**Visit note: lift axis for a wafer transfer robot**

The customer builds wafer handling tools and needs a vertical ball screw actuator to raise and lower the robot's two arms, one above the other. They expect 200 a year. It goes into a premium tool: downtime hurts them more than price, but they will compare offers.

**Work**
- The lower arm weighs 15 kg and the upper 3 kg, each with its weight 200 mm in front of its mounting face.
- The lower arm travels at least 550 mm, in 5 s or less.
- The upper arm is needed over at least 450 mm, always at the same distance above the lower one. While the lower arm works further down, the upper one waits at a fixed height.
- Arms sometimes snag. An upper arm must never be left hanging, to drop later.
- Both arms stop and hold if power fails.

**Space**
- The bay is 250 mm wide and 250 mm deep behind the arms. Its roof is 1100 mm above the deck.
- Two fitters carry it in: 25 kg at most.

**What it meets**
- Deck: six M8 threads in two rows 155 mm apart, centred in the bay's width, spaced 91 and 62 mm along each row.
- Arms: M5 screws on 145 x 85 mm (upper) and 145 x 140 mm (lower). Each also locates on a 6 mm pin and a 6 mm hole, 145 mm apart across, one 15 mm above the middle and one 15 mm below.
- One free servo channel: 200 V, 100 W, 3000 rpm, with an encoder input and a 24 V brake output. The controller also wants two end limits and a home signal.

**Surroundings**
- Clean air, 15 to 40 °C, wafers close by. Grease must stay inside.
- Hands must not reach the screw from the front. The tool's interlocked enclosure guards the rest.
- Greasing must be possible with the arms left on.

## Design

## What has to be lifted, and with what

The arms weigh 18 kg. I allow about 2.2 kg for carriages and nut, so the drive lifts about 198 N. The motor is fixed by the servo channel: 100 W at 3000 rpm is 0.318 N·m.

The lower arm's 150 N hangs 245 mm in front of the screw, a couple of 37 N·m. With guide blocks 114 mm apart in height, that puts about 160 N on each of four blocks. This arm jammed at the drive's peak thrust of about 1.26 kN would make that 1.4 kN. A snagged upper arm can put about 2.8 kN on each of its own blocks, which stand closer together, so the static rating of the size 12 miniature guides must be confirmed above that.

## One motor for two arms

Only one servo channel is free, so a second screw is out. Both arms on one carriage would be simple, but then the upper arm could not wait while the lower one works below it.

So the nut drives only the lower carriage. The upper one stands on a stop block. After 84 mm of the stroke the lower carriage meets it from below and carries it the other 526 mm.

Resting by weight alone would do until an arm snags on the way down: the upper carriage would stay hanging, then fall. A sprung hook on the upper carriage therefore closes under a pin in the nut housing. A second pin, in the column, opens it when the carriage is set down. A snagged arm now pulls on the drive, and the controller sees it as following error.

## Getting under the roof

| Drive | Thrust | Screw speed at 166 mm/s | Top | Result |
|---|---|---|---|---|
| Lead 20, motor in line | 90 N | 500 rpm | 1120 mm | cannot lift 198 N |
| Lead 5, motor in line | 360 N | 2000 rpm | 1120 mm | 20 mm through the roof |
| Lead 5, motor alongside, belt 1:1 | about 350 N | 2000 rpm | fits | a broken belt cuts off the motor's brake, so the screw needs its own |
| Lead 20, worm gear 6:1, motor lying back | 385 N | 500 rpm | 1048 mm | chosen |

The chosen thrust, rounded down, is (0.318 − 0.04) × 6 × 0.82 × 0.90 × 2π / 0.020 m: motor torque less drag, ratio, worm and screw efficiencies, lead. It is 1.94 times the weight. The 82% needs a four-start worm with a 15° lead angle, which does not lock itself, so the motor's brake has to hold.

The motor points backwards and ends 27 mm behind the base plate. Sideways it would end 162 mm from the screw, with only 125 mm to the bay's wall.

## Fitting the stroke into the column

The column is 915 mm long. Between bumpers the nut travels 636 mm, and the stacked carriages take 155 + 3 + 100 mm. That leaves 21 mm.

So no bumper may take height of its own. The lower carriage is notched to straddle the bar that carries the lower bumpers. The upper bumpers hang on 50 mm posts behind the upper carriage and stop the nut housing directly.

## Closing the front without a bellows

A bellows that folds to a tenth needs about 60 mm at each end of the stroke, and the roof leaves 52 mm in all. A fixed flat cover takes none. The carriages run behind it and reach round its edges with raised lips, to which the arms bolt. The 4 mm sheet has 1.5 mm to the carriages and 1.5 mm to the arms. It is slender, so two glide tapes on its back meet the carriages first if someone leans on it.

## Screw, column and heat

The screw hangs from a pair of angular contact bearings in the top plate. The lower bearing slides in its block: over 25 K, 0.9 m of aluminium outgrows steel by about 0.26 mm.

The top plate has no dowels to the column. Its screw holes let it shift 0.25 mm each way, so the nut, run up to the top, centres the bearings. The support block below is set the same way.

The column is a channel with three closed cells and weighs 9.4 kg. Milled from a solid bar it would start at about 24 kg, and the closed cells could not be cut. At 183 m a year an extrusion is the better blank. Its rail seats and one datum edge are milled true; the second rail has 0.3 mm of room and is set parallel.

## Hand-over and ends of travel

A 20 mm flag covers the home sensor from 10 mm before the pick-up to 10 mm after it. Over that band the controller creeps at 25 mm/s. Urethane pads take the contact.

The limits trip 1 mm outside the stroke, and the bumpers stand 12 mm further on. I estimate the braked stop from full speed at 10.3 mm.

## Materials and processes

| Pieces | Material | Process | What it asks of the shape |
|---|---|---|---|
| Column | aluminium 6063-T6 | extruded, sawn, milled | stock on the channel floor and lips |
| Plates, gussets, carriages, housings, riser, blocks and stops, latch bracket, motor adapter, lower gearbox cap | aluminium 6061-T6 | milled, bored; the cap also turned | related seats open to one side |
| Front cover, riser cover | aluminium 5052-H32 | laser cut | flat, no bends |
| Shaft, upper gearbox cap, retainer, locknut, spacers, locating pins | stainless 303 | mostly turned; the retainer milled | run-outs where journals are ground |
| Latch hook, screw collar | stainless 420 | cut or turned, hardened, ground | stock on the ground faces |
| Limit flag | steel DC01 | laser cut, bent, nickel plated | one strip, two bends |
| Grease cup | acetal | turned, slit | barbed fingers that snap in |
| Latch spring | stainless 304 | coiled | closed ends |
| Locknut slug | brass C360 | parted off | the rod's own diameter |

At 200 a year, casting tools would not pay for the housings.

Bought: guides, ball screw with nut, matched worm and wheel, disc coupling, bearings, seals, braked motor, sensors, bumpers and pads. Their ratings must be confirmed on the suppliers' sheets.

## Order of assembly

1. Screw base, column, gussets and stop bar together. Fit rails, sensors and wiring, then slide on the blocks.
2. Build the screw with nut, nut housing and lower bearing, and set it into the column.
3. Screw on the lower carriage, then the upper one with its latch set to a gauge.
4. Fit top plate, bearings and locknut. Run the nut up and tighten the plate; run it down and tighten the support block.
5. Add coupling, riser with its lock screw, and the finished gearbox. Tighten the coupling through the riser's window, then fit the motor and the front cover.

## Check against the brief

| Target | Verdict |
|---|---|
| Lower travel 550 mm | Met: 610 mm |
| 550 mm in 5 s | Met if all speed ramps together add under 1 s: 530 / 166 + 20 / 25 = 4.0 s |
| Upper travel 450 mm | Met: 526 mm |
| Snagged upper arm held | Not met just above the stop block, the rest to be tested. The hook sees about 175 MPa at the stall pull of about 1.5 kN. Its bracket grips by three M3 screws, roughly 1 kN of friction, so the following-error trip must be set below that. At the full pull, an arm caught 200 mm out would also put about 2.8 kN on each of its guide blocks. In the last 6 mm or so above the stop block the column's pin holds the hook more than 2° open, where a pull no longer shuts it but can push it off, so a drop of that size remains possible. A sensor at the stop block must show the upper carriage seated as the lower one leaves it, or else the controller runs the lower one back up under it; this takes a fourth input, which the controller must have free, and a sensor socket with a sixth pole. Still to be worked out are the sensor's place and a way for its leads to the socket, as the nut housing passes only 1.5 mm over the column's floor |
| Holds without power | Met on paper: 198 N asks 0.105 N·m at the motor, before friction, of a brake that in this motor size usually holds about 0.3 N·m. Stopping distance to be tested |
| Roof 1100 mm | Met: 1048 mm |
| Bay 250 x 250 mm | Met: about 176 mm wide with the hanging power plug, 216 mm deep over the locating pins. The base plate ends level with the arms' backs, 11 mm in front of the anchor holes' centres; 5 mm more would stand out of the bay. The sensor socket ends 41 mm from the bay's wall, so its plug should be an angled one |
| 25 kg | Met by estimate: 20 kg |
| Deck and arm patterns | Met: deck holes in rows 155 mm apart, spaced 91 and 62 mm; M5 threads on 145 x 85 and 145 x 140 mm; a 6 mm pin and a 6 mm hole 145 mm apart across, 15 mm above and below the middle |
| Servo channel and signals | Met: 200 V, 100 W motor with encoder and 24 V brake; two limit sensors and a home sensor. A free input for the seat sensor is still to be confirmed |
| 15 to 40 °C | Met for the screw, whose lower bearing slides: 0.26 mm, with 2 mm free under the screw's end; the rest to be confirmed on the suppliers' sheets |
| Grease kept in | To be tested: wipers, a cup over the nut, and the cover |
| Hands off the screw from the front | Met: the fixed cover is 130 mm wide and reaches from the base plate to the top plate. Slots 17 mm wide stay open beside the cover and rely on the enclosure |
| Greasing with arms on | To be tested. The nut is greased at one set height through a port in the column's side; the nipple lies 36 mm inside and the bay's wall is 55 mm away, so it takes a short angled nozzle. The rails are reached through the side slots |
| Little downtime | Not shown. The lives of screw, guides, worm gear, latch and pads must be worked out from the suppliers' ratings and the customer's cycles per day, which I have to ask for |
| Price | Not costed; to be worked out at 200 a year before an offer goes out |

Two weak spots stay open:
- A hand-over at full speed, if the home signal is missed, hits the pads with an estimated 190 N. The controller must also start the creep from the encoder's position, and stop if the home signal doesn't follow.
- The worm's 0.12 mm backlash shows as about 0.02 mm of lift. The brief gives no accuracy, so the customer must say whether that will do.

A third could hurt someone: the brake leaves with the motor, and with nothing else to hold the screw the arms could fall on a fitter's hands. The carriages must be lowered or propped first, and an M5 lock screw in the riser's back holds the ball screw while the motor is off. An 8 mm spacer under its head keeps it 2 mm off the coupling; with the spacer taken out, it presses on the lower hub's rim. Tightened to 0.5 N·m it pushes with about 500 N, and at a friction of 0.15 and a radius of 22 mm that holds 1.65 N·m. The weight asks 198 N × 0.020 m / 2π = 0.63 N·m. Tightening it harder would only strain the bearings. The spacer goes back before the drive runs.

The model that follows still lacks the seat sensor with its socket. I will not release it for manufacture until both are in.

design.py (build123d, millimetres) builds the pieces and their assembly, and ends with product, the parts list, where each made piece names the folder of its shop programs. Its other words: bodies: what moves as one, the first standing still; joins: how the copies of a body hold; joints: a tree, each at 0 in the pose drawn; after: joints that move first; flexible: thin and springy; stops: copies that meet at the end of a range; couples: gears, screws, belts and cables; followers: pushed along until they touch; springs: their two ends; order: each copy with the way it comes from, and how far; show: about six seconds of the product at work; stands: false if it is held, hung or bolted down; mounted: what a wall, door or bench holds; along: threaded on before the wire is fixed; part_of: the larger machine; carries: the load of its use; yearly: how many are made in a year; spec: the ratings, loads, sizes and flows of such a product; drives: what moves each axis; tools: tool points with their payload; unit: two parts of one bought reducer or screw; harnesses: wires and cables with their ends, holds and runs, cut to length; fills: oil, gas, sand, potting or vacuum in a vessel, not drawn. Part 1 of 3:

FILE: design.py
"""Vertical ball screw lift axis of a wafer transfer robot. The screw's axis is x = y = 0; the carriages face +y.

A braked servo motor turns the screw through a worm gear and a keyed disc coupling. The nut drives the lower carriage; lift counts from where that is drawn.
On its way up it lifts the upper carriage off its stop, and a hook latches the two together; on its way down it sets it down there again, which opens the hook.
The home sensor marks this hand-over, and the drive creeps through it. Each carriage takes an arm of its own.
"""

from math import acos, atan2, cos, degrees, hypot, pi, radians, sin, sqrt, tan

from build123d import *


UP, DOWN, FRONT, BACK, RIGHT, LEFT = (0, 0, 1), (0, 0, -1), (0, 1, 0), (0, -1, 0), (1, 0, 0), (-1, 0, 0)
ON, UNDER = (Align.CENTER, Align.CENTER, Align.MIN), (Align.CENTER, Align.CENTER, Align.MAX)


def both(*points):
    """Each point and its mirror image in x."""
    return [(side * x, *rest) for x, *rest in points for side in (-1, 1)]


def level(points, z):
    """Points (x, y) at height z."""
    return [(x, y, z) for x, y in points]


def upright(points, y):
    """Points (x, z) in the plane at y."""
    return [(x, y, z) for x, z in points]


def polar(r, angle):
    return r * cos(radians(angle)), r * sin(radians(angle))


def turned(point, angle):
    """A point turned about the origin."""
    return polar(hypot(*point), degrees(atan2(point[1], point[0])) + angle)


# Metric screws, by their diameter
PITCH = {2: 0.4, 3: 0.5, 4: 0.7, 5: 0.8, 6: 1, 8: 1.25, 12: 1}  # coarse, but for M12 x 1
CLEARANCE = {3: 3.4, 4: 4.5, 5: 5.5}
COUNTERBORE = {3: 6.5, 4: 8, 5: 9.5}
CAP_HEAD = {3: (5.5, 2.5), 4: (7, 3), 5: (8.5, 4)}  # across, key
BUTTON_HEAD = {3: (5.7, 2), 8: (14, 5)}
WASHER_T = 0.8
DOWEL_D, DOWEL_L, DOWEL_IN = 4, 12, 6

# Base and gussets
BASE_W, BASE_BACK, BASE_FRONT, BASE_T, BASE_R = 171, -135, 45, 10, 8  # its front edge lies level with the arms' backs
ANCHORS, ANCHOR_D = both((77.5, 34), (77.5, -57), (77.5, -119)), 10  # for M8
JACKS = both((66, -63), (66, -113))  # M6, for levelling
GUSSET_X, GUSSET_T, GUSSET_H, GUSSET_FOOT, GUSSET_TOP, GUSSET_TOE = 30, 16, 295, 82, 21, 26
GUSSET_FOOT_YS, GUSSET_ZS = (-66, -112), (60, 170, 280)
GUSSET_FEET, GUSSET_SCREWS = both(*[(GUSSET_X, y) for y in GUSSET_FOOT_YS]), both(*[(GUSSET_X, z) for z in GUSSET_ZS])
BASE_SCREWS = both((60, 10.5), (63, -39))
COLUMN_DOWELS = both((25, -34))  # to the base
SUNK = {3: 3.3, 4: 4.5, 5: 5.5}  # depth of a counterbore

# Column
COLUMN_W, COLUMN_L, COLUMN_BACK, COLUMN_CHAMFER = 140, 915, -46, 3
COLUMN_TOP = BASE_T + COLUMN_L
SEAT_Y, LIP_Y, LIP_X = 17, 22.5, 64.5
DATUM_H, RAIL_PLAY = 2, 0.3  # rail and blocks of the -x side lie against machined edges; the other rail is set parallel
MOUTH_X, WALL_X, STEP_Y, FLOOR_Y, FLOOR_R = 43.5, 42.5, -9, -22.5, 4.5
FLOOR_X, BOW_STOCK = WALL_X - FLOOR_R, 1  # the floor and the lips' inner faces are milled true with the rail seats
RELIEF, RELIEF_YS = 0.5, (-34, 10)  # shallow field along each side
MARK_X, MARK = 8, 0.8  # vee groove along the back
SIDE_CELL = [(37, -40), (56, -40), (56, -32), (63.5, -32), (63.5, 5), (50, 5), (50, -30), (37, -30)]
MIDDLE_CELL = [(-14, -40), (14, -40), (14, -30), (-14, -30)]
BACK_HOLES, FLOOR_HOLES = both((51, 703)), both((20, 783))  # M3 and M5, for the host tool's fittings
SIDE_HOLES = [(-1, 829), (-1, 848)]  # y, z: M3, for the host tool's fittings

# Guides: miniature size 12, short blocks
RAIL_X, RAIL_W, RAIL_H, RAIL_Z, RAIL_L, RAIL_PITCH, RAIL_SUNK = 50, 12, 8, 11, 910, 25, 4.5
RAIL_TOP = SEAT_Y + RAIL_H
SEAT_XS = (-RAIL_X - RAIL_W / 2, RAIL_X + RAIL_W / 2 + RAIL_PLAY)
RAIL_ZS = [RAIL_PITCH * (k + 1) for k in range(36)]
RAIL_SCREWS = both(*[(RAIL_X, z) for z in RAIL_ZS])
BLOCK_W, BLOCK_H, BLOCK_UNDER, BLOCK_L, BLOCK_CAP, BLOCK_HOLES = 27, 13, 3, 21.7, 5.7, (20, 15)
BLOCK_SUNK = 3  # the screws' heads lie flush with the plate
BLOCK_THREAD, SEAL_SCREWS, SEAL_THREAD = 3.5, both((9.5, 6.8)), 3

# Carriages
PLATE_W, PLATE_T, PLATE_LIP_W, PLATE_LIP_H, PLATE_RIB_W, PLATE_RIB_H = 155, 8, 10, 7, 11.5, 4
PLATE_BACK = SEAT_Y + BLOCK_H
PLATE_FACE, RIB_Y = PLATE_BACK + PLATE_T, PLATE_BACK - PLATE_RIB_H
RIB_X, DATUM_X = PLATE_W / 2 - PLATE_RIB_W, -RAIL_X - BLOCK_W / 2
ARM_Y = PLATE_FACE + PLATE_LIP_H  # the face that takes the arm
UPPER_H, UPPER_Z, UPPER_BLOCKS = 100, 329, 59
LOWER_H, LOWER_Z = 155, 135.5
LOWER_BLOCKS = UPPER_BLOCKS + LOWER_H - UPPER_H  # its blocks, arm holes and pin lie as on the upper one
ARM_HOLE_X, ARM_HOLE_EDGE = 72.5, 7.5
PIN_D, PIN_Z, PIN_IN, PIN_OUT = 6, 15, 10, 9
PIN_HOLES = [(ARM_HOLE_X, PIN_Z), (-ARM_HOLE_X, -PIN_Z)]

# Travel. The limit sensors trip just outside the stroke; from full speed the brake stops the lift within 10.3, short of the bumpers.
STROKE, STROKE_START, LIMIT_GAP, OVERTRAVEL = 610, -21, 1, 12
LOW_LIMIT, HIGH_LIMIT = STROKE_START - LIMIT_GAP, STROKE_START + STROKE + LIMIT_GAP
LOWEST, HIGHEST = LOW_LIMIT - OVERTRAVEL, HIGH_LIMIT + OVERTRAVEL
BUMPER_D, BUMPER_H, BUMPER_STUD, BUMPER_X = 16, 20, 8, 20  # a run at full speed and peak torque presses a pair in by 3.3, with 2.6 kN
LOW_BUMPERS, HIGH_BUMPERS = both((BUMPER_X, PLATE_BACK)), both((BUMPER_X, 0))  # under the lower carriage and over the nut housing
NOTCH_X, NOTCH_R, NOTCH_TOP = 34, 5.5, 25 - LOWER_H / 2  # the lower carriage straddles the stop bar
STRIKER_X, STRIKER_Y, STRIKER_H = NOTCH_X - NOTCH_R, PLATE_BACK - BUMPER_D / 2, 12  # a ledge over the notch meets the bumpers with their whole face

# Hand-over: the upper carriage stands on a urethane pad, parked and carried. Met at full speed, a pad strikes with 190 N.
REST_PAD_D, REST_PAD_H, REST_PAD_STUD = 6, 3, 6
LIFT_PAD = (0, PLATE_BACK + PLATE_T / 2)
PICK_UP = UPPER_Z - LOWER_Z - (UPPER_H + LOWER_H) / 2 - REST_PAD_H

# Latch: a hook behind the upper carriage. Parked, its toe stands on a trip pin in the column and holds it open;
# lifted, it shuts under a catch pin in the nut housing. Its points are (y, z) from the pivot, with the hook shut.
LATCH_X, LATCH_Y, LATCH_Z, LATCH_OPEN, LATCH_PLAY = -29.5, 20, -3, 12, 0.2
HOOK_T, HOOK_R, PIVOT_D, PIVOT_L, PIVOT_THREAD = 5.8, 2, 6, 6, 9
HOOK_BORE, HEEL = PIVOT_D + 0.05, PLATE_BACK - LATCH_Y
LATCH_PIN_D, LATCH_PIN_L, CATCH_IN, TRIP_IN = 5, 20, 13, 8
LATCH_PIN_M6, LATCH_PIN_SEAT = LATCH_PIN_D + 0.01, LATCH_PIN_D - 0.02  # pressed into holes of an undersize reamer
CATCH, TOE, KNUCKLE = (-1, -32), (-34, -4), (6.5, 6)  # centres; the catch lies inside the pivot's line, so that a pull shuts the hook
NOSE = CATCH[1] - LATCH_PIN_D / 2 - LATCH_PLAY
TOE_TIP = TOE[1] - HOOK_R * sqrt(2)
HOOK = [(2.5, NOSE), (2.5, -38), (-4.5, -45), (-13, -45), (-13, TOE_TIP + 5), (TOE[0] + 5, TOE_TIP + 5), (TOE[0], TOE_TIP), (TOE[0] - 5, TOE_TIP + 5), (TOE[0], 5),
        (-6, 8), (-6, 17), (2, 17), (2, KNUCKLE[1] + HOOK_R), (KNUCKLE[0] + HOOK_R, KNUCKLE[1] + HOOK_R), (KNUCKLE[0] + HOOK_R, -3), (HEEL, -6), (HEEL, -12), (-4, -16), (-4, NOSE)]
LATCH_WIDEST = degrees(atan2(KNUCKLE[1], KNUCKLE[0]) - acos((HEEL - HOOK_R) / hypot(*KNUCKLE)))  # the knuckle meets the carriage
TRIP = (LATCH_X - PIVOT_L / 2, round(UPPER_Z + LATCH_Z + turned(TOE, -LATCH_OPEN)[1] - HOOK_R - LATCH_PIN_D / 2, 2))  # x, z
SPRING_D, SPRING_WIRE, SPRING_COILS, SPRING_FREE = 3, 0.3, 8, 13.5  # 1.1 N shut, 2.4 N open
SPRING_POCKET, SPRING_SUNK, SPRING_SEAT = 3.4, 1.5, (2, 12.5)
SPRING_FLOOR = turned((SPRING_SEAT[0] - SPRING_SUNK, SPRING_SEAT[1] + SPRING_D / 2), -LATCH_OPEN)
SPRING_L, SPRING_AT = round(HEEL + SPRING_SUNK - SPRING_FLOOR[0], 1), (LATCH_X - HOOK_T / 2, LATCH_Z + 12.1)  # fitted length; x, z
BRACKET_W, BRACKET_BACK, BRACKET_ZS, BRACKET_GRIP = 16, 13, (-10, 33), 8
BRACKET_SCREWS = [(LATCH_X + 5.5, z) for z in (6, 17, 28)]

# Nut housing, from its underside, which sits on the nut's flange. Its top passes behind the upper carriage.
HOUSING_W, HOUSING_BACK, HOUSING_FRONT, HOUSING_TOP = 57, -21, 25, 253
HOUSING_H, HOUSING_PAD_H, NUT_ROOM, PASSAGE_D = 90, 45, 32, 20
NUT_Z = HOUSING_TOP - HOUSING_H
HOUSING_TOP_HOLES, HOUSING_FRONT_HOLES, HOUSING_PIN_HOLES = both((20, 10.5)), both((20, HOUSING_H - 14)), both((25.5, HOUSING_H - 14))
HOUSING_SCREWS, HOUSING_DOWELS, HOUSING_DOWEL_IN = both((22, 7), (22, 38)), both((22, 22.5)), 8
WIRE_WAY = (19, -16.5)  # x, y: a rebate in each rear corner passes over the cable clips
CUP_D, CUP_H, CUP_WALL = 24, 7.5, 1.5
CUP_L, CUP_HOLE, CUP_FINGERS, CUP_SLIT = 20.5, 16, 8, 3  # its skirt is slit into fingers
CUP_BARB, CUP_GROOVE_D, CUP_GROOVE_ZS, CUP_LEAD_IN = 0.35, CUP_D + 0.8, (0.6 - CUP_L, 2.6 - CUP_L), 0.4
CATCH_HOLE = (LATCH_Y + CATCH[0], UPPER_Z + LATCH_Z + CATCH[1] - PICK_UP - NUT_Z)  # y, z
POST_HEX, POST_L = 10, COLUMN_TOP - HOUSING_TOP - HIGHEST - BUMPER_H  # the upper bumpers reach down behind the upper carriage

# On the lower carriage; heights from its middle
NUT_SEAT = NUT_Z - LOWER_Z
PAD_SCREWS, PAD_DOWELS = ([(x, NUT_SEAT + z) for x, z in points] for points in (HOUSING_SCREWS, HOUSING_DOWELS))
FLAG_T, FLAG_Z, FLAG_H, FLAG_XS, FLAG_Y = 1, -17.5, 20, (-9, 14, 38), -13.8  # it passes 1.2 over the sensors, and covers a limit through all its overtravel
FLAG_SCREWS = both((4.5, FLAG_Z))
CREEP_ZONE, CREEP_SPEED = (PICK_UP - FLAG_H / 2, PICK_UP + FLAG_H / 2), 25  # mm/s, while the flag covers the home sensor
CREEP_TIME = FLAG_H / CREEP_SPEED

# Stop lug on the upper carriage's end, and the block on the column that it rests on; two more holes over the block are spare
REST_T, REST_YS, REST_H, REST_Z, REST_HOLE_Y, REST_PITCH, REST_SLOT = 7, (3, 20), 27, 302.5, 14.5, 12, 5
REST_HOLES = [(-COLUMN_W / 2, REST_HOLE_Y, REST_Z + (k - 0.5) * REST_PITCH) for k in range(4)]
LUG_NOSE, LUG_PAD = 6.5, (3.5, REST_HOLE_Y)
LUG_T, LUG_YS, LUG_ZS, LUG_SCREWS = 5, (4, 35), (REST_Z + REST_H / 2 + REST_PAD_H - UPPER_Z, 10), [(30.5, -5.5), (30.5, 4.5)]

# Ball screw 15 x 20, four starts, with an end-cap nut
SCREW_D, LEAD, STARTS, SCREW_TURNS, GROOVE_R, GROOVE_W = 15, 20, 4, 45, 2, 3.7
CREST_SEAM = 0.2  # depth of the vee that rolling leaves along each crest
SCREW_Z = 23  # where the grooves begin
GROOVES_END = SCREW_Z + SCREW_TURNS * LEAD
TAIL_D, TAIL_L, JOURNAL_D, END_D, SCREW_TOP = 10, 11, 12, 10, 969.5  # all under the grooves' root
NUT_D, NUT_BODY, NUT_CAP, NUT_FLANGE_D, NUT_FLANGE_T, NUT_FLATS, NUT_CIRCLE = 32, 23, 6, 53, 10, 33, 43
NUT_HOLES = both(*[(NUT_CIRCLE / 2 * cos(radians(a)), NUT_CIRCLE / 2 * sin(radians(a))) for a in (-30, 30)])
WIPER_SCREWS, NIPPLE, NIPPLE_THREAD = both((12, 0)), (NUT_FLANGE_D / 2, 0, -NUT_FLANGE_T / 2), 4
NUT_PORT, NUT_PORT_D, NUT_PORT_HOLE = (0, NUT_Z + NIPPLE[2]), 8, 28  # y, z: at lift 0 a grease gun's 6 mm nozzle reaches the nipple through the column's side

# Bearings: bore, outside, width
FIXED, FLOATING, WHEEL_BEARING, WORM_BEARING, TIP_BEARING = (12, 28, 8), (10, 26, 8), (12, 24, 6), (15, 28, 7), (8, 19, 6)
SEAT_FIT, UNDERCUT_W, UNDERCUT = 0.006, 1, 0.2  # ground journals are k5, with a run-out for the wheel at each shoulder

# Support block of the floating bearing
SUPPORT_W, SUPPORT_D, SUPPORT_H, SUPPORT_R = 54, 36, 18, 4
SUPPORT_SCREWS = both((20, -11), (20, 11))  # from below; tightened with the nut run down, which centres the block

# Stop bar and front cover
BAR_W, BAR_BACK, BAR_TOP = 62, STRIKER_Y, LOWER_Z + LOWEST + NOTCH_TOP - BUMPER_H
BAR_SCREWS = both((10, PLATE_BACK))
UNDER_SCREWS = BASE_SCREWS + BAR_SCREWS + GUSSET_FEET + SUPPORT_SCREWS
COVER_W, COVER_T, COVER_Y, COVER_R, COVER_LAP, COVER_GAP = 130, 4, 39.5, 3, 13, 0.5  # levelled sheet, flat within 0.5
COVER_LOW, COVER_HIGH = ([(k * pitch, z) for k in (-1, 0, 1)] for pitch, z in ((26, 18), (35, COLUMN_TOP + 6)))
TAPE_W, TAPE_T, TAPE_ZS = 12, 0.5, (BASE_T + 5, COLUMN_TOP - 1)  # pressed in, the cover meets the carriages with two tapes, between their screws

# Top plate and fixed bearings
TOP_T, TOP_FRONT = 19, 44
TOP_Z = COLUMN_TOP + TOP_T
TOP_SCREWS = both((64.5, -40), (64, 12.5))  # their holes let the plate shift 0.25 each way, to centre the bearings on the nut
FIXED_SUNK, RETAINER_GAP = 0.5, 0.8  # the retainer's spigot clamps the outer rings even if each is 0.25 under its width
FIXED_DEPTH, RETAINER_SPIGOT = FIXED_SUNK + 2 * FIXED[2], FIXED[1] - 0.4
RETAINER_W, RETAINER_T, RETAINER_BORE, RETAINER_SCREWS, SHOULDER_D = 35, 5, 24, both((13, -13), (13, 13)), 23  # it goes on over the locknut
SCREW_COLLAR_BORE, SCREW_COLLAR_H = JOURNAL_D + 0.03, TOP_Z - FIXED_DEPTH - GROOVES_END
SPACER_D, SPACER_H, LOCKNUT_D, LOCKNUT_H, LOCKNUT_FLATS = 16, 2, 22, 7, 19
LOCK_THREAD = (TOP_Z, TOP_Z + SPACER_H + LOCKNUT_H + 0.5)  # M12 x 1
SLUG_D, SLUG_T = 2.4, 1

# Riser and coupling
RISER_W, RISER_TOP_W, RISER_H, RISER_SLOPE, RISER_FRONT = 104, 75, 48, 60, 25
RISER_KNEE = RISER_H - (RISER_W - RISER_TOP_W) / 2 * tan(radians(RISER_SLOPE))
RISER_Z = TOP_Z + RISER_H
RISER_SCREWS, RISER_GRIP = both((44, -37), (44, 16)), 29
RISER_DOWELS = both((36, -10))
ROOM_X, ROOM_H, ROOM_R, PILOT_D, PILOT_H = 25, 42, 8.5, 36, 3  # the coupling's upper hub ends in the pilot's bore
LID_W, LID_H, LID_T, LID_R, LID_SCREWS = 70, 44, 1.5, 3, both((30, 23))
COUPLING_D, HUB_D, HUB_L, HUB_FLANGE, DISCS_L, DISC_BOLTS_R = 44, 29.6, 15.5, 4.5, 3, 18
CLAMP_X, CLAMP_SEAT, CLAMP_Z = -11, 4.5, HUB_L - 4.5
HUB_KEY_W, HUB_KEY_L, HUB_KEY_FLOOR, HUB_KEYWAY_TOP = 3, 12, END_D / 2 - 1.8, END_D / 2 + 1.4  # DIN 6885
COUPLING_Z = SCREW_TOP + DISCS_L / 2
HUB_KEY_ZS = [COUPLING_Z + side * (DISCS_L / 2 + 2.5 + HUB_KEY_L / 2) for side in (-1, 1)]
LOCK_SCREW = (0, COLUMN_BACK, COUPLING_Z - (DISCS_L + HUB_FLANGE) / 2 - TOP_Z)  # M5, level with the lower hub's rim; height from the riser's foot
LOCK_SPACER_D, LOCK_SPACER_H = 10, 8  # it keeps the screw's tip 2 off the rim

# Worm gearbox; heights from the worm's axis
BOX_XS, BOX_W, CAP_T = (-52, 24), 48, 5
HALF = BOX_W / 2
WORM_X, WORM_Z = -30, RISER_Z + CAP_T + HALF
MODULE, WORM_STARTS, WHEEL_TEETH, HELIX, PRESSURE, BACKLASH = 1.5, 4, 24, 15.35, 20, 0.12
WHEEL_MODULE = MODULE / cos(radians(HELIX))
WHEEL_R = WHEEL_MODULE * WHEEL_TEETH / 2
WORM_R, WORM_LEAD = -WORM_X - WHEEL_R, pi * WHEEL_MODULE * WORM_STARTS
FLANK = tan(radians(PRESSURE)) / cos(radians(HELIX))  # slope of the flanks in the wheel's plane
WORM_L, TIP_SEAT, WORM_SEAT, WORM_END, WORM_ROOM_D, WORM_BORE_L, WORM_TRIM = 24, 15, 13.5, 31, 26.5, 23, 2.5
SEAL_RAMP = (2.5, 0.9)  # length and rise of the cone that opens the input seal's lip
WHEEL_D, WHEEL_W, WHEEL_HUB_D, WHEEL_HUB_L, WHEEL_ROOM_D, WHEEL_ROOM_TOP = 41, 12, 22, 18, 42, 13
THROAT_R = WORM_R - MODULE  # the hollow of the wheel's rim, about the worm's axis
SHAFT_D, COLLAR_D, WHEEL_SEATS, KEY_W, KEY_L, KEY_FLOOR = 12, 15.5, (-16, 15), 4, 14, 3.5
KEYWAY_TOP = SHAFT_D / 2 + 1.8  # DIN 6885
INPUT_SEAL, INPUT_SEAL_Z = (15, 23, 3), 1.2  # its back, from the housing's face
SEAL_D, SEAL_H, SEAL_LEDGE, ORING, ORING_Z = 20, 5, 1, (39, 1.5), -20.5
ORING_GROOVE = (WHEEL_ROOM_D - 1.6 * ORING[1], 2)  # root and width: the cord is squeezed by a fifth
ADAPTER_ORING, GLAND_W, GLAND_H = (32, 1.5), 2, 1.15  # it lies in a groove of the adapter's face, squeezed by 23%
BOSS_D, BOSS_H = 30, 2.5
BOSS_SEAT, BOSS_BORE = BOSS_D + 0.05, WHEEL_BEARING[1] + 0.03  # pressing the cap in closes its bore by 0.02, to a slip fit
SHIM_T, SHIM_RIM = 0.3, 2  # chosen from 0.1 to 0.5 for an end play of 0.03
SHAFT_ZS = (COUPLING_Z + DISCS_L / 2 - WORM_Z, RISER_Z - PILOT_H - 0.5 - WORM_Z, HALF + BOSS_H + 0.5)  # lower end, step, top
PORT_X = 12
CAP_LEFT, CAP_REACH, CAP_SCREWS = -33, 36, both((19.5, -18.5), (19.5, 18.5))
CAP_OUTLINE = [(CAP_LEFT, HALF), (CAP_LEFT, -HALF), (-7, -CAP_REACH), (HALF, -CAP_REACH), (CAP_REACH, -HALF), (CAP_REACH, HALF)]
BOX_SCREWS = [(30.5, 17), (30.5, -17), (17, -30.5), (-1, -30.5)]  # from above, where the lower cap stands out beside housing and motor

# Servo motor, 40 frame: pilot 30, two holes on a circle of 46, shaft 8 x 25 with a key of 3; lengths from its flange
ADAPTER_W, ADAPTER_T, ADAPTER_R = 43, 10, 4
ADAPTER_SPIGOT, ADAPTER_BORE = WORM_BEARING[1] - 0.02, 18
MOTOR_Y = -HALF - ADAPTER_T
MOTOR_W, MOTOR_L, MOTOR_FLANGE, MOTOR_PILOT, MOTOR_CIRCLE, MOTOR_SHAFT = 40, 128, 5, (30, 2.5), 46, (8, 25)
MOTOR_KEY_W, MOTOR_KEY_L, MOTOR_KEY_Z, MOTOR_KEY_FLOOR = 3, 14, -16.5, 2.2  # as motors of this frame are sold
MOTOR_KEY_SEAT = MOTOR_KEY_W - 0.02  # P9
WORM_KEYWAY_TOP, WORM_KEYWAY_L, WORM_KEYWAY_R = MOTOR_SHAFT[0] / 2 + 1.5, 22, 0.6  # its corners clear the key's chamfers
WORM_KEYWAY = [(x, side * MOTOR_KEY_W / 2) for x, side in ((0, -1), (WORM_KEYWAY_TOP, -1), (WORM_KEYWAY_TOP, 1), (0, 1))]
WORM_BORE = MOTOR_SHAFT[0] + 0.05  # the keyed shaft floats in it by more than the pilots can be off centre
MOTOR_SEAMS = (62, 99, 105, 125)  # stator, brake, end bell, encoder cover
MOTOR_EARS = (MOTOR_SEAMS[1], 123)  # the encoder cover is screwed on at two corners
CORNER = MOTOR_CIRCLE / 2 * cos(radians(45))
MOTOR_SCREWS, ADAPTER_SCREWS = [(-CORNER, CORNER), (CORNER, -CORNER)], [(CORNER, CORNER), (-CORNER, -CORNER)]
RATING_PLATE, LABEL_FIELD, LABEL_Z, END_FIELD, FIELD_DEPTH = (20, 12, 55), (20, 16), 115, (18, 20), 0.3  # the plate's width and ends; sunk fields on the encoder cover
OUTLETS, OUTLET_H = [(68, 94, 12), (112, 127, 9)], 24  # from, to, how far each stands out

# Motor leads: where each leaves, the way it hangs, and the way its plug points
LEAD_Z, MARKER_L = WORM_Z - OUTLET_H / 2, 14
POWER_WAY, POWER_AIM = [(-3, -108, LEAD_Z), (10, -112, 981), (24, -118, 965), (43, -123, 941), (59, -126, 912), (72, -127, 869)], (0.15, -0.04, -1)
BRAKE_WAY, BRAKE_AIM = [(-1, -118, LEAD_Z), (5, -115, 941), (11, -114, 892), (18, -114, 832), (24, -117, 752)], (0, -0.07, -1)
ENCODER_WAY, ENCODER_AIM = [(-5.5, -155, LEAD_Z), (-9, -126, 946), (-1, -108, 901), (16, -84, 839), (44, -75, 750)], (0.24, -0.16, -1)

# Limit and home sensors, and their wiring
SENSOR_X, SENSOR_W, SENSOR_H, SENSOR_L, SENSOR_HOLE, SENSOR_EYE, SENSOR_GRIP = 34, 8, 7.5, 23, 8, 19, 4
SENSOR_SLOT = 4  # each can be set 2 either way
SENSORS = {name: (SENSOR_X, LOWER_Z + FLAG_Z + lift + way * (SENSOR_EYE - FLAG_H / 2), way)  # x and z where the leads leave, and their way along z
           for name, lift, way in (("low", LOW_LIMIT, 1), ("high", HIGH_LIMIT, -1), ("home", CREEP_ZONE[1], 1))}
WIRE_X, WIRE_Y, CLIP_ZS, CLIP_REACH, CLIP_T, CLIP_BORE = 31, FLOOR_Y + 2.5, (135, 250, 360, 470, 592), 7.5, 1, 3
CLIPS = [(24, CLIP_ZS[0], 1), *((WIRE_X, z, -1) for z in CLIP_ZS[1:])]  # x, z, and the side of the foot; the first leads the wires past the home sensor
SENSOR_SCREWS = [(x, z - way * SENSOR_HOLE) for x, z, way in SENSORS.values()]
TRUNK_BORE, TRUNK, SPLICE_Z = 4, (WIRE_X, FLOOR_Y + 3, 513), 490  # the socket's leads are clipped, and crimped to the sensors' in the open channel
CLIP_SCREWS = [(x + side * CLIP_REACH, z) for x, z, side in (*CLIPS, (WIRE_X, TRUNK[2], -1))]
SOCKET_X, SOCKET_Y, SOCKET_Z, SOCKET_D, SOCKET_THREAD, SOCKET_HOLE = COLUMN_W / 2 - RELIEF, -16.5, 531, 12, 6, 32
SOCKET_PINS = [*(polar(2.5, 45 + 90 * k) for k in range(4)), (0, 0)]  # IEC 61076-2-101
EARTH, SERRATED_T = (SOCKET_X, SOCKET_Y, SOCKET_Z - 35), 1.2  # M4, for the host tool's earth strap


def facing(point, out, x_dir=None):
    """A place at point, with its z along out."""
    return Plane(point, x_dir=x_dir or (FRONT if out in (LEFT, RIGHT) else RIGHT), z_dir=out).location


def places(points, out):
    return [facing(point, out) for point in points]


def slab(xs, ys, zs, mode=Mode.ADD):
    with Locations((min(xs), min(ys), min(zs))):
        Box(*(abs(b - a) for a, b in (xs, ys, zs)), align=Align.MIN, mode=mode)


def outline(points, plane=Plane.XY, radius=0):
    with BuildSketch(plane, mode=Mode.PRIVATE) as sketch:
        with BuildLine():
            Polyline(points, close=True)
        make_face()
        if radius:
            fillet(sketch.vertices(), radius)
    return sketch.sketch


def symmetric(half):
    """A closed outline from its right half."""
    return half + [(-x, y) for x, y in reversed(half)]


def turn(profile, mode=Mode.ADD):
    """Revolves points (r, z) about z."""
    revolve(outline(profile, Plane.XZ), Axis.Z, mode=mode)


def ring(bore, outside, z0, z1, mode=Mode.ADD):
    turn([(bore / 2, z0), (outside / 2, z0), (outside / 2, z1), (bore / 2, z1)], mode)


def bush(bore, outside, z0, z1, inner=0.3, outer=0.2):
    """A turned ring with chamfered edges."""
    r, big = bore / 2, outside / 2
    turn([(r, z0 + inner), (r + inner, z0), (big - outer, z0), (big, z0 + outer), (big, z1 - outer), (big - outer, z1), (r + inner, z1), (r, z1 - inner)])


def undercut(d, shoulder, way):
    ring(d - 2 * UNDERCUT, d + 1, shoulder, shoulder + way * UNDERCUT_W, Mode.SUBTRACT)


def holes(points, out, steps):
    """A hole at each point of the face that looks along out; steps are (diameter, depth) from its mouth."""
    with BuildPart(mode=Mode.PRIVATE) as tool:
        turn([(0, 0), *((d / 2, -depth) for d, depth in steps), (0, -steps[-1][1])])
    with Locations(*places(points, out)):
        add(tool.part, mode=Mode.SUBTRACT)


def drill(points, out, d, depth):
    holes(points, out, [(d, 0), (d, depth)])


def tap(points, out, m, depth, mouth=0):
    """Blind tapped holes, drilled three pitches deeper than their thread."""
    core, lead_in = m - PITCH[m], [(mouth, 0), (m, (mouth - m) / 2)] if mouth else [(m, 0)]
    holes(points, out, [*lead_in, (m, depth), (core, depth), (core, depth + 3 * PITCH[m])])


def counterbore(points, out, m, through, sunk=None):
    sunk = sunk or SUNK[m]
    holes(points, out, [(COUNTERBORE[m], 0), (COUNTERBORE[m], sunk), (CLEARANCE[m], sunk), (CLEARANCE[m], through)])


def countersink(points, out, m, through):
    head = 2.3 * m
    holes(points, out, [(head, 0), (CLEARANCE[m], (head - CLEARANCE[m]) / 2), (CLEARANCE[m], through)])


def ream(points, out, d, depth):
    """Blind reamed holes, with chip room under the reamer."""
    drilled = round(d - 0.2, 1)
    holes(points, out, [(d, 0), (d, depth), (drilled, depth), (drilled, depth + 1)])


def dowel_holes(points, out, pressed, depth=DOWEL_IN):
    ream(points, out, DOWEL_D, depth if pressed else DOWEL_L - depth + 0.5)


def keyseat(floor, z, width, length, side=1):
    """A closed seat for a parallel key, on that side in x of a shaft along z."""
    with BuildSketch(Plane.YZ.offset(side * floor), mode=Mode.PRIVATE) as seat:
        with Locations((0, z)):
            SlotOverall(length, width, rotation=90)
    extrude(seat.sketch, side * width, mode=Mode.SUBTRACT)


# Frame. The base plate, column, gussets, stop bar and front cover with its tapes take their heights from the floor.


def make_base_plate():
    with BuildPart() as part:
        x = BASE_W / 2
        extrude(outline(symmetric([(x, BASE_BACK), (x, BASE_FRONT)]), radius=BASE_R), BASE_T, dir=UP)
        drill(level(ANCHORS, BASE_T), UP, ANCHOR_D, BASE_T)
        drill(level(JACKS, BASE_T), UP, 6, BASE_T)
        counterbore(level(UNDER_SCREWS, 0), DOWN, 5, BASE_T)
        dowel_holes(level(COLUMN_DOWELS, BASE_T), UP, False)
    return part.part


def column_section():
    """The extrusion: a channel with a lip on each flange and three cells."""
    x, (low, high) = COLUMN_W / 2, RELIEF_YS
    with BuildSketch(mode=Mode.PRIVATE) as section:
        with BuildLine():
            Polyline(symmetric([
                (x - COLUMN_CHAMFER, COLUMN_BACK), (x, COLUMN_BACK + COLUMN_CHAMFER), (x, low), (x - RELIEF, low + RELIEF), (x - RELIEF, high - RELIEF), (x, high),
                (x, LIP_Y), (LIP_X - BOW_STOCK, LIP_Y), (LIP_X - BOW_STOCK, SEAT_Y + DATUM_H), (MOUTH_X, SEAT_Y + DATUM_H),
                (MOUTH_X, STEP_Y), (WALL_X, STEP_Y - (MOUTH_X - WALL_X)), (WALL_X, FLOOR_Y)]), close=True)
        make_face()
        fillet(section.vertices().filter_by(lambda v: abs(v.Y - FLOOR_Y) < 0.01), FLOOR_R)
        with Locations((0, FLOOR_Y)):
            Rectangle(2 * (FLOOR_X - BOW_STOCK), 2 * BOW_STOCK)
        Polygon((MARK_X - MARK, COLUMN_BACK), (MARK_X + MARK, COLUMN_BACK), (MARK_X, COLUMN_BACK + MARK), align=None, mode=Mode.SUBTRACT)
        for cell in (SIDE_CELL, [(-u, v) for u, v in reversed(SIDE_CELL)], MIDDLE_CELL):
            add(outline(cell, radius=2), mode=Mode.SUBTRACT)
    return section.sketch


def make_column():
    with BuildPart() as part:
        extrude(Pos(0, 0, BASE_T) * column_section(), COLUMN_L, dir=UP)
        slab(SEAT_XS, (SEAT_Y, LIP_Y), (BASE_T, COLUMN_TOP), Mode.SUBTRACT)
        slab((-LIP_X, LIP_X), (SEAT_Y + DATUM_H, LIP_Y), (BASE_T, COLUMN_TOP), Mode.SUBTRACT)
        slab((-FLOOR_X, FLOOR_X), (FLOOR_Y, SEAT_Y), (BASE_T, COLUMN_TOP), Mode.SUBTRACT)
        tap(upright(RAIL_SCREWS, SEAT_Y), FRONT, 3, 7.5)
        tap(level(BASE_SCREWS, BASE_T), DOWN, 5, 13)
        tap(level(TOP_SCREWS, COLUMN_TOP), UP, 4, 12)
        drill(level(COLUMN_DOWELS, BASE_T), DOWN, DOWEL_D, DOWEL_IN + 0.5)  # H7
        counterbore(upright(GUSSET_SCREWS, FLOOR_Y), FRONT, 5, FLOOR_Y - COLUMN_BACK)
        tap(upright(FLOOR_HOLES, FLOOR_Y), FRONT, 5, 12)
        tap(upright(CLIP_SCREWS + SENSOR_SCREWS, FLOOR_Y), FRONT, 3, 7)
        drill(upright([TRIP], FLOOR_Y), FRONT, LATCH_PIN_SEAT, TRIP_IN + 0.5)  # undersize, for a press fit
        drill(upright(BACK_HOLES, COLUMN_BACK), BACK, 3, 7)
        drill([(-SOCKET_X, y, z) for y, z in SIDE_HOLES], LEFT, 3, 7)
        tap(REST_HOLES, LEFT, 3, 7.5, mouth=4.2)
        drill([EARTH], RIGHT, 4, 7)
        for place, m, depth in (((SOCKET_Y, SOCKET_Z), SOCKET_D, SOCKET_HOLE), (NUT_PORT, NUT_PORT_D, NUT_PORT_HOLE)):  # tapped in the outer wall only
            holes([(SOCKET_X, *place)], RIGHT, [(m, 0), (m, 10), (m - PITCH[m], 10), (m - PITCH[m], depth)])
    return part.part


def make_gusset():
    with BuildPart() as part:
        top, toe = BASE_T + GUSSET_H, COLUMN_BACK - GUSSET_FOOT
        side = outline([(COLUMN_BACK, BASE_T), (COLUMN_BACK, top), (COLUMN_BACK - GUSSET_TOP, top), (toe, BASE_T + GUSSET_TOE), (toe, BASE_T)], Plane.YZ)
        extrude(side, GUSSET_T / 2, both=True)
        tap([(0, y, BASE_T) for y in GUSSET_FOOT_YS], DOWN, 5, 13)
        tap([(0, COLUMN_BACK, z) for z in GUSSET_ZS], FRONT, 5, 13.5)
    return part.part


def make_stop_bar():
    with BuildPart() as part:
        slab((-BAR_W / 2, BAR_W / 2), (BAR_BACK, COVER_Y), (BASE_T, BAR_TOP))
        tap(level(BAR_SCREWS, BASE_T), DOWN, 5, 13)
        tap(level(LOW_BUMPERS, BAR_TOP), UP, 5, BUMPER_STUD + 1.5)
        tap(upright(COVER_LOW, COVER_Y), FRONT, 3, 9)
    return part.part


def make_top_plate():
    with BuildPart() as part:
        slab((-COLUMN_W / 2, COLUMN_W / 2), (COLUMN_BACK, TOP_FRONT), (0, TOP_T))
        chamfer(part.edges().filter_by(Axis.Z).group_by(Axis.Y)[0], COLUMN_CHAMFER - 1)
        x = COVER_W / 2 + COVER_GAP
        rebate = outline(symmetric([(x, -COVER_LAP), (x, COVER_LAP + COVER_GAP)]), Plane.XZ.offset(-TOP_FRONT), COVER_R + COVER_GAP)
        extrude(rebate, TOP_FRONT - COVER_Y, dir=BACK, mode=Mode.SUBTRACT)
        holes([(0, 0, TOP_T)], UP, [(FIXED[1] + 1, 0), (FIXED[1], 0.5), (FIXED[1], FIXED_DEPTH), (SHOULDER_D, FIXED_DEPTH), (SHOULDER_D, TOP_T)])
        counterbore(level(TOP_SCREWS, TOP_T), UP, 4, TOP_T)
        tap(level(RISER_SCREWS, TOP_T), UP, 5, 13)
        tap(level(RETAINER_SCREWS, TOP_T), UP, 3, 8)
        tap(level(HIGH_BUMPERS, 0), DOWN, 5, BUMPER_STUD + 1.5)
        tap([(x, COVER_Y, z - COLUMN_TOP) for x, z in COVER_HIGH], FRONT, 3, 9)
        dowel_holes(level(RISER_DOWELS, TOP_T), UP, True)
    return part.part


def make_front_cover():
    with BuildPart() as part:
        x = COVER_W / 2
        extrude(outline(symmetric([(x, BASE_T + COVER_GAP), (x, COLUMN_TOP + COVER_LAP)]), Plane.XZ, COVER_R), COVER_T, dir=FRONT)
        countersink(upright(COVER_LOW + COVER_HIGH, COVER_T), FRONT, 3, COVER_T)
    return part.part


def make_glide_tape():
    with BuildPart() as part:
        slab((-TAPE_W / 2, TAPE_W / 2), (-TAPE_T, 0), TAPE_ZS)
    return part.part


def make_stop_block():
    with BuildPart() as part:
        slab((-REST_T, 0), REST_YS, (-REST_H / 2, REST_H / 2))
        for width, depth in ((COUNTERBORE[3], SUNK[3]), (CLEARANCE[3], REST_T)):
            with BuildSketch(Plane.YZ.offset(-REST_T)):
                with Locations((REST_HOLE_Y - REST_SLOT / 2, 0)), GridLocations(0, REST_PITCH, 1, 2):
                    SlotCenterToCenter(REST_SLOT, width)
            extrude(amount=depth, mode=Mode.SUBTRACT)
    return part.part


def make_support_block():
    """The bearing's outer ring slides in its bore as the screw warms."""
    with BuildPart() as part:
        with BuildSketch():
            RectangleRounded(SUPPORT_W, SUPPORT_D, SUPPORT_R)
        extrude(amount=SUPPORT_H)
        holes([(0, 0, SUPPORT_H)], UP, [(FLOATING[1] + 1, 0), (FLOATING[1], 0.5), (FLOATING[1], SUPPORT_H)])
        drill(level(SUPPORT_SCREWS, SUPPORT_H), UP, 5, SUPPORT_H)
    return part.part


# Guides: y = 0 is the rail's seat


def rail_section(gap=0):
    x, top = RAIL_W / 2 + gap, RAIL_H + gap
    return outline(symmetric([(x - 0.4, 0), (x, 0.4), (x, 4.3 + gap), (x - 0.9, 5.1 + gap), (x - 0.9, 5.9 - gap), (x, 6.7 - gap), (x, top - 0.4), (x - 0.4, top)]))


def make_guide_rail():
    with BuildPart() as part:
        extrude(rail_section(), RAIL_L, dir=UP)
        holes([(0, RAIL_H, z - RAIL_Z) for z in RAIL_ZS], FRONT, [(6.6, 0), (6, 0.3), (6, RAIL_SUNK), (3.5, RAIL_SUNK), (3.5, RAIL_H)])
    return part.part


def block_holes(x, z):
    return [(x + u, z + v) for u, v in both(*[(BLOCK_HOLES[0] / 2, side * BLOCK_HOLES[1] / 2) for side in (-1, 1)])]


def make_guide_block():
    with BuildPart() as part:
        slab((-BLOCK_W / 2, BLOCK_W / 2), (BLOCK_UNDER, BLOCK_H), (-BLOCK_L / 2, BLOCK_L / 2))
        chamfer(part.edges().filter_by(Axis.Z), 0.4)
        extrude(rail_section(0.03), BLOCK_L, both=True, mode=Mode.SUBTRACT)
        holes(upright(block_holes(0, 0), BLOCK_H), FRONT, [(3, 0), (3, BLOCK_THREAD), (2.5, BLOCK_THREAD), (2.5, BLOCK_THREAD + 0.7)])
        for side in (-1, 1):
            drill(level(SEAL_SCREWS, side * BLOCK_L / 2), (0, 0, side), 2, SEAL_THREAD)
    return part.part


def make_guide_block_cap():
    """Ball return and end seal."""
    with BuildPart() as part:
        slab((0.3 - BLOCK_W / 2, BLOCK_W / 2 - 0.3), (BLOCK_UNDER, BLOCK_H - 0.4), (0, BLOCK_CAP))
        chamfer(part.edges().filter_by(Axis.Z), 0.8)
        extrude(rail_section(0.03), BLOCK_L, both=True, mode=Mode.SUBTRACT)
        drill(level(SEAL_SCREWS, BLOCK_CAP), UP, 2.2, BLOCK_CAP)
        drill([(0, 10.3, BLOCK_CAP)], UP, 2, 4)  # grease hole
    return part.part


# Carriages: z = 0 is the middle of the plate


def block_places(apart):
    return both((RAIL_X, -apart / 2), (RAIL_X, apart / 2))


def plate_holes(apart):
    return [hole for x, z in block_places(apart) for hole in block_holes(x, z)]


def arm_holes(height):
    return both(*[(ARM_HOLE_X, side * (height / 2 - ARM_HOLE_EDGE)) for side in (-1, 1)])


def plate(height, blocks_apart):
    """A plate on four blocks, with lips that reach round the front cover."""
    x = PLATE_W / 2
    section = outline(symmetric([(RIB_X, PLATE_BACK), (RIB_X, RIB_Y), (x, RIB_Y), (x, ARM_Y), (x - PLATE_LIP_W, ARM_Y), (x - PLATE_LIP_W, PLATE_FACE)]))
    extrude(section, height / 2, both=True)
    slab((-RIB_X, DATUM_X), (PLATE_BACK - DATUM_H, PLATE_BACK), (-height / 2, height / 2))  # the blocks' datum edge
    counterbore(upright(plate_holes(blocks_apart), PLATE_FACE), FRONT, 3, PLATE_T, BLOCK_SUNK)
    tap(upright(arm_holes(height), ARM_Y), FRONT, 5, 12, mouth=7.6)  # for the arm
    ream(upright(PIN_HOLES, ARM_Y), FRONT, PIN_D, PIN_IN + 1)


def make_lower_carriage():
    with BuildPart() as part:
        plate(LOWER_H, LOWER_BLOCKS)
        slab((-STRIKER_X, STRIKER_X), (STRIKER_Y, PLATE_BACK), (NOTCH_TOP, NOTCH_TOP + STRIKER_H))
        notch = outline(symmetric([(NOTCH_X, -LOWER_H), (NOTCH_X, NOTCH_TOP)]), Plane.XZ, NOTCH_R)
        extrude(notch, ARM_Y, dir=FRONT, mode=Mode.SUBTRACT)
        counterbore(upright(PAD_SCREWS, PLATE_FACE), FRONT, 4, PLATE_T)
        dowel_holes(upright(PAD_DOWELS, PLATE_BACK), BACK, False, HOUSING_DOWEL_IN)
        tap(upright(FLAG_SCREWS, PLATE_BACK), BACK, 3, 5)
        tap([(*LIFT_PAD, LOWER_H / 2)], UP, 3, REST_PAD_STUD + 1)
    return part.part


def make_upper_carriage():
    with BuildPart() as part:
        plate(UPPER_H, UPPER_BLOCKS)
        tap([(-PLATE_W / 2, y, z) for y, z in LUG_SCREWS], LEFT, 3, 7.5)
        tap(upright(BRACKET_SCREWS, PLATE_BACK), BACK, 3, 5)
        drill(upright([SPRING_AT], PLATE_BACK), BACK, SPRING_POCKET, SPRING_SUNK)
    return part.part


def make_locating_pin():
    """A slip fit with retaining compound: the lip round it is too thin for a press fit."""
    with BuildPart() as part:
        r = PIN_D / 2 - 0.01
        turn([(0, -PIN_IN), (r - 0.3, -PIN_IN), (r, 1 - PIN_IN), (r, PIN_OUT - 4), (0.8, PIN_OUT), (0, PIN_OUT)])
    return part.part


def make_nut_housing():
    x, (way_x, way_y) = HOUSING_W / 2, WIRE_WAY
    with BuildPart() as part:
        extrude(outline(symmetric([(way_x, HOUSING_BACK), WIRE_WAY, (x, way_y), (x, HOUSING_FRONT)])), HOUSING_H, dir=UP)
        slab((-x, x), (HOUSING_FRONT, PLATE_BACK), (0, HOUSING_PAD_H))
        holes([(0, 0, 0)], DOWN, [(NUT_D + 1, 0), (NUT_D, 0.5), (NUT_D, NUT_ROOM), (PASSAGE_D, NUT_ROOM), (PASSAGE_D, HOUSING_H)])
        holes([(0, 0, HOUSING_H)], UP, [(CUP_D + 2 * CUP_LEAD_IN, 0), (CUP_D, CUP_LEAD_IN), (CUP_D, CUP_L)])
        ring(PASSAGE_D, CUP_GROOVE_D, *(HOUSING_H + z for z in CUP_GROOVE_ZS), Mode.SUBTRACT)
        tap(level(NUT_HOLES, 0), DOWN, 5, 11.5)
        tap(upright(HOUSING_SCREWS, PLATE_BACK), FRONT, 4, 10)
        dowel_holes(upright(HOUSING_DOWELS, PLATE_BACK), FRONT, True, HOUSING_DOWEL_IN)
        tap(level(HOUSING_TOP_HOLES, HOUSING_H), UP, 4, 7, mouth=5.5)
        tap(upright(HOUSING_FRONT_HOLES, HOUSING_FRONT), FRONT, 4, 8, mouth=5.5)
        drill(upright(HOUSING_PIN_HOLES, HOUSING_FRONT), FRONT, 3, 6)
        ream([(-x, *CATCH_HOLE)], LEFT, LATCH_PIN_SEAT, CATCH_IN)
    return part.part

def make_grease_cup():
    """It gathers what the screw sheds above the nut. Barbed fingers under its floor snap in with about 20 N, strained by 0.9%."""
    with BuildPart() as part:
        r, inside, hole = CUP_D / 2 - 0.05, CUP_D / 2 - CUP_WALL, CUP_HOLE / 2
        barb, catch = CUP_D / 2 + CUP_BARB, CUP_GROOVE_ZS[1] - 0.2
        turn([(inside, -CUP_L), (r - 0.25, -CUP_L), (barb, catch - 0.4), (barb, catch), (r, catch), (r, 0),
              (inside, 0), (inside, CUP_WALL - CUP_H), (hole, CUP_WALL - CUP_H), (hole, -CUP_H), (inside, -CUP_H)])
        with Locations((0, 0, -CUP_H)), PolarLocations(r, CUP_FINGERS, 180 / CUP_FINGERS):
            Box(4 * CUP_WALL, CUP_SLIT, CUP_L - CUP_H, align=UNDER, mode=Mode.SUBTRACT)
    return part.part


def make_limit_flag():
    foot, leg, tip = FLAG_XS
    with BuildPart() as part:
        with BuildSketch(Plane.XY.offset(FLAG_Z)) as section:
            inner, outer = [(leg, PLATE_BACK - FLAG_T), (leg + FLAG_T, FLAG_Y + FLAG_T)], [(leg, FLAG_Y), (leg + FLAG_T, PLATE_BACK)]
            Polygon((foot, PLATE_BACK), (foot, PLATE_BACK - FLAG_T), inner[0], outer[0], (tip, FLAG_Y), (tip, FLAG_Y + FLAG_T), inner[1], outer[1], align=None)
            for corners, radius in ((inner, FLAG_T), (outer, 2 * FLAG_T)):
                fillet([section.vertices().sort_by_distance(corner)[0] for corner in corners], radius)
        extrude(amount=FLAG_H / 2, both=True)
        drill(upright(FLAG_SCREWS, PLATE_BACK), FRONT, CLEARANCE[3], FLAG_T)
    return part.part


def make_stop_lug():
    """Its nose reaches in behind the carriage, over the stop block."""
    with BuildPart() as part:
        back, front = LUG_YS
        section = outline([(-LUG_T, back), (LUG_NOSE, back), (LUG_NOSE, RIB_Y), (0, RIB_Y), (0, front), (-LUG_T, front)], Plane.XY.offset(LUG_ZS[0]))
        extrude(section, LUG_ZS[1] - LUG_ZS[0], dir=UP)
        chamfer(part.edges().filter_by(Axis.X).group_by(Axis.Y)[0], 3)
        counterbore([(-LUG_T, y, z) for y, z in LUG_SCREWS], LEFT, 3, LUG_T)
        tap([(*LUG_PAD, LUG_ZS[0])], DOWN, 3, REST_PAD_STUD + 1)
    return part.part


def buffer(d, height, m, stud):
    """Urethane bonded to a threaded stud."""
    turn([(0, -stud), (m / 2, -stud), (m / 2, 0), (d / 2, 0), (d / 2, height - 0.3), (d / 2 - 0.3, height), (0, height)])


def make_bumper():
    with BuildPart() as part:
        buffer(BUMPER_D, BUMPER_H, 5, BUMPER_STUD)
    return part.part


def make_rest_pad():
    with BuildPart() as part:
        buffer(REST_PAD_D, REST_PAD_H, 3, REST_PAD_STUD)
    return part.part


def make_bumper_post():
    with BuildPart() as part:
        with BuildSketch():
            RegularPolygon(POST_HEX / 2, 6, major_radius=False)
        extrude(amount=POST_L)
        Cylinder(2.5, BUMPER_STUD, align=UNDER)
        tap([(0, 0, POST_L)], UP, 5, BUMPER_STUD + 2)
    return part.part


# Latch


def make_latch_bracket():
    with BuildPart() as part:
        slab((LATCH_X, LATCH_X + BRACKET_W), (BRACKET_BACK, PLATE_BACK), BRACKET_ZS)
        depth = PLATE_BACK - BRACKET_BACK
        counterbore(upright(BRACKET_SCREWS, BRACKET_BACK), BACK, 3, depth, depth - BRACKET_GRIP)
        tap([(LATCH_X, LATCH_Y, LATCH_Z)], LEFT, 5, PIVOT_THREAD + 1.5)
    return part.part


def make_latch_hook(thickness=HOOK_T, bore=HOOK_BORE):
    """It lies flat, with its pivot along z. The drive's stall pull of 1460 N bends its shank with 175 MPa; the slope under its nose lets the catch pin in from below."""
    with BuildPart() as part:
        extrude(outline(HOOK, radius=HOOK_R), thickness, dir=UP)
        drill([(0, 0, thickness)], UP, bore, thickness)
        drill([(*SPRING_SEAT, thickness / 2)], RIGHT, SPRING_POCKET, SPRING_SUNK)
    return part.part


def make_latch_spring():
    with BuildPart() as part:
        ring(SPRING_D - 2 * SPRING_WIRE, SPRING_D, 0, SPRING_L)
    return part.part


def make_pivot_screw():
    """A shoulder screw; z = 0 is the shoulder."""
    with BuildPart() as part:
        r, top = PIVOT_D / 2 - 0.01, PIVOT_L + 4.5
        turn([(0, -PIVOT_THREAD), (2.5, -PIVOT_THREAD), (2.5, 0), (r, 0), (r, PIVOT_L), (5, PIVOT_L), (5, top - 0.5), (4.5, top), (0, top)])
        hexagon(top, 3, 2.5)
    return part.part


# Ball screw and its fixed end


def make_ball_screw():
    """z = 0 is the shoulder of the floating bearing."""
    r, length = SCREW_D / 2, SCREW_TURNS * LEAD
    with BuildPart() as groove:
        with BuildSketch(Plane.XZ):
            with Locations((r + sqrt(GROOVE_R**2 - (GROOVE_W / 2) ** 2), 0)):
                Circle(GROOVE_R)
            with Locations((r, LEAD / STARTS / 2)):
                Polygon((-CREST_SEAM, 0), (CREST_SEAM, -2 * CREST_SEAM), (CREST_SEAM, 2 * CREST_SEAM), align=None)
        sweep(path=Edge.make_helix(LEAD, LEAD, r), is_frenet=True)
    with BuildPart() as one_lead:
        Cylinder(r, LEAD, align=ON)
        with Locations((0, 0, -LEAD / 2), (0, 0, LEAD / 2)), PolarLocations(0, STARTS):
            add(groove.part, mode=Mode.SUBTRACT)
    foot, head = one_lead.faces().filter_by(Plane.XY).sort_by(Axis.Z)
    flanks = one_lead.faces() - [foot, head]
    with BuildPart() as drive_end:
        thread_end, top = LOCK_THREAD[1] - SCREW_Z, SCREW_TOP - SCREW_Z
        turn([(0, length), (JOURNAL_D / 2, length), (JOURNAL_D / 2, thread_end), (END_D / 2, thread_end), (END_D / 2, top - 0.5), (END_D / 2 - 0.5, top), (0, top)])
        keyseat(HUB_KEY_FLOOR, HUB_KEY_ZS[0] - SCREW_Z, HUB_KEY_W, HUB_KEY_L, -1)
    with BuildPart() as part:
        add(Solid(Shell([foot, *(Pos(0, 0, k * LEAD) * flank for k in range(SCREW_TURNS) for flank in flanks), Pos(0, 0, length - LEAD) * head])), clean=False)
        tail, clip = TAIL_D / 2, -FLOATING[2]
        revolve(outline([(0, -TAIL_L), (tail - 0.5, -TAIL_L), (tail, 0.5 - TAIL_L), (tail, clip - 1.1), (tail - 0.2, clip - 1.1), (tail - 0.2, clip), (tail, clip), (tail, 0), (0, 0)], Plane.XZ), clean=False)
        add(drive_end.part, clean=False)
    return part.part
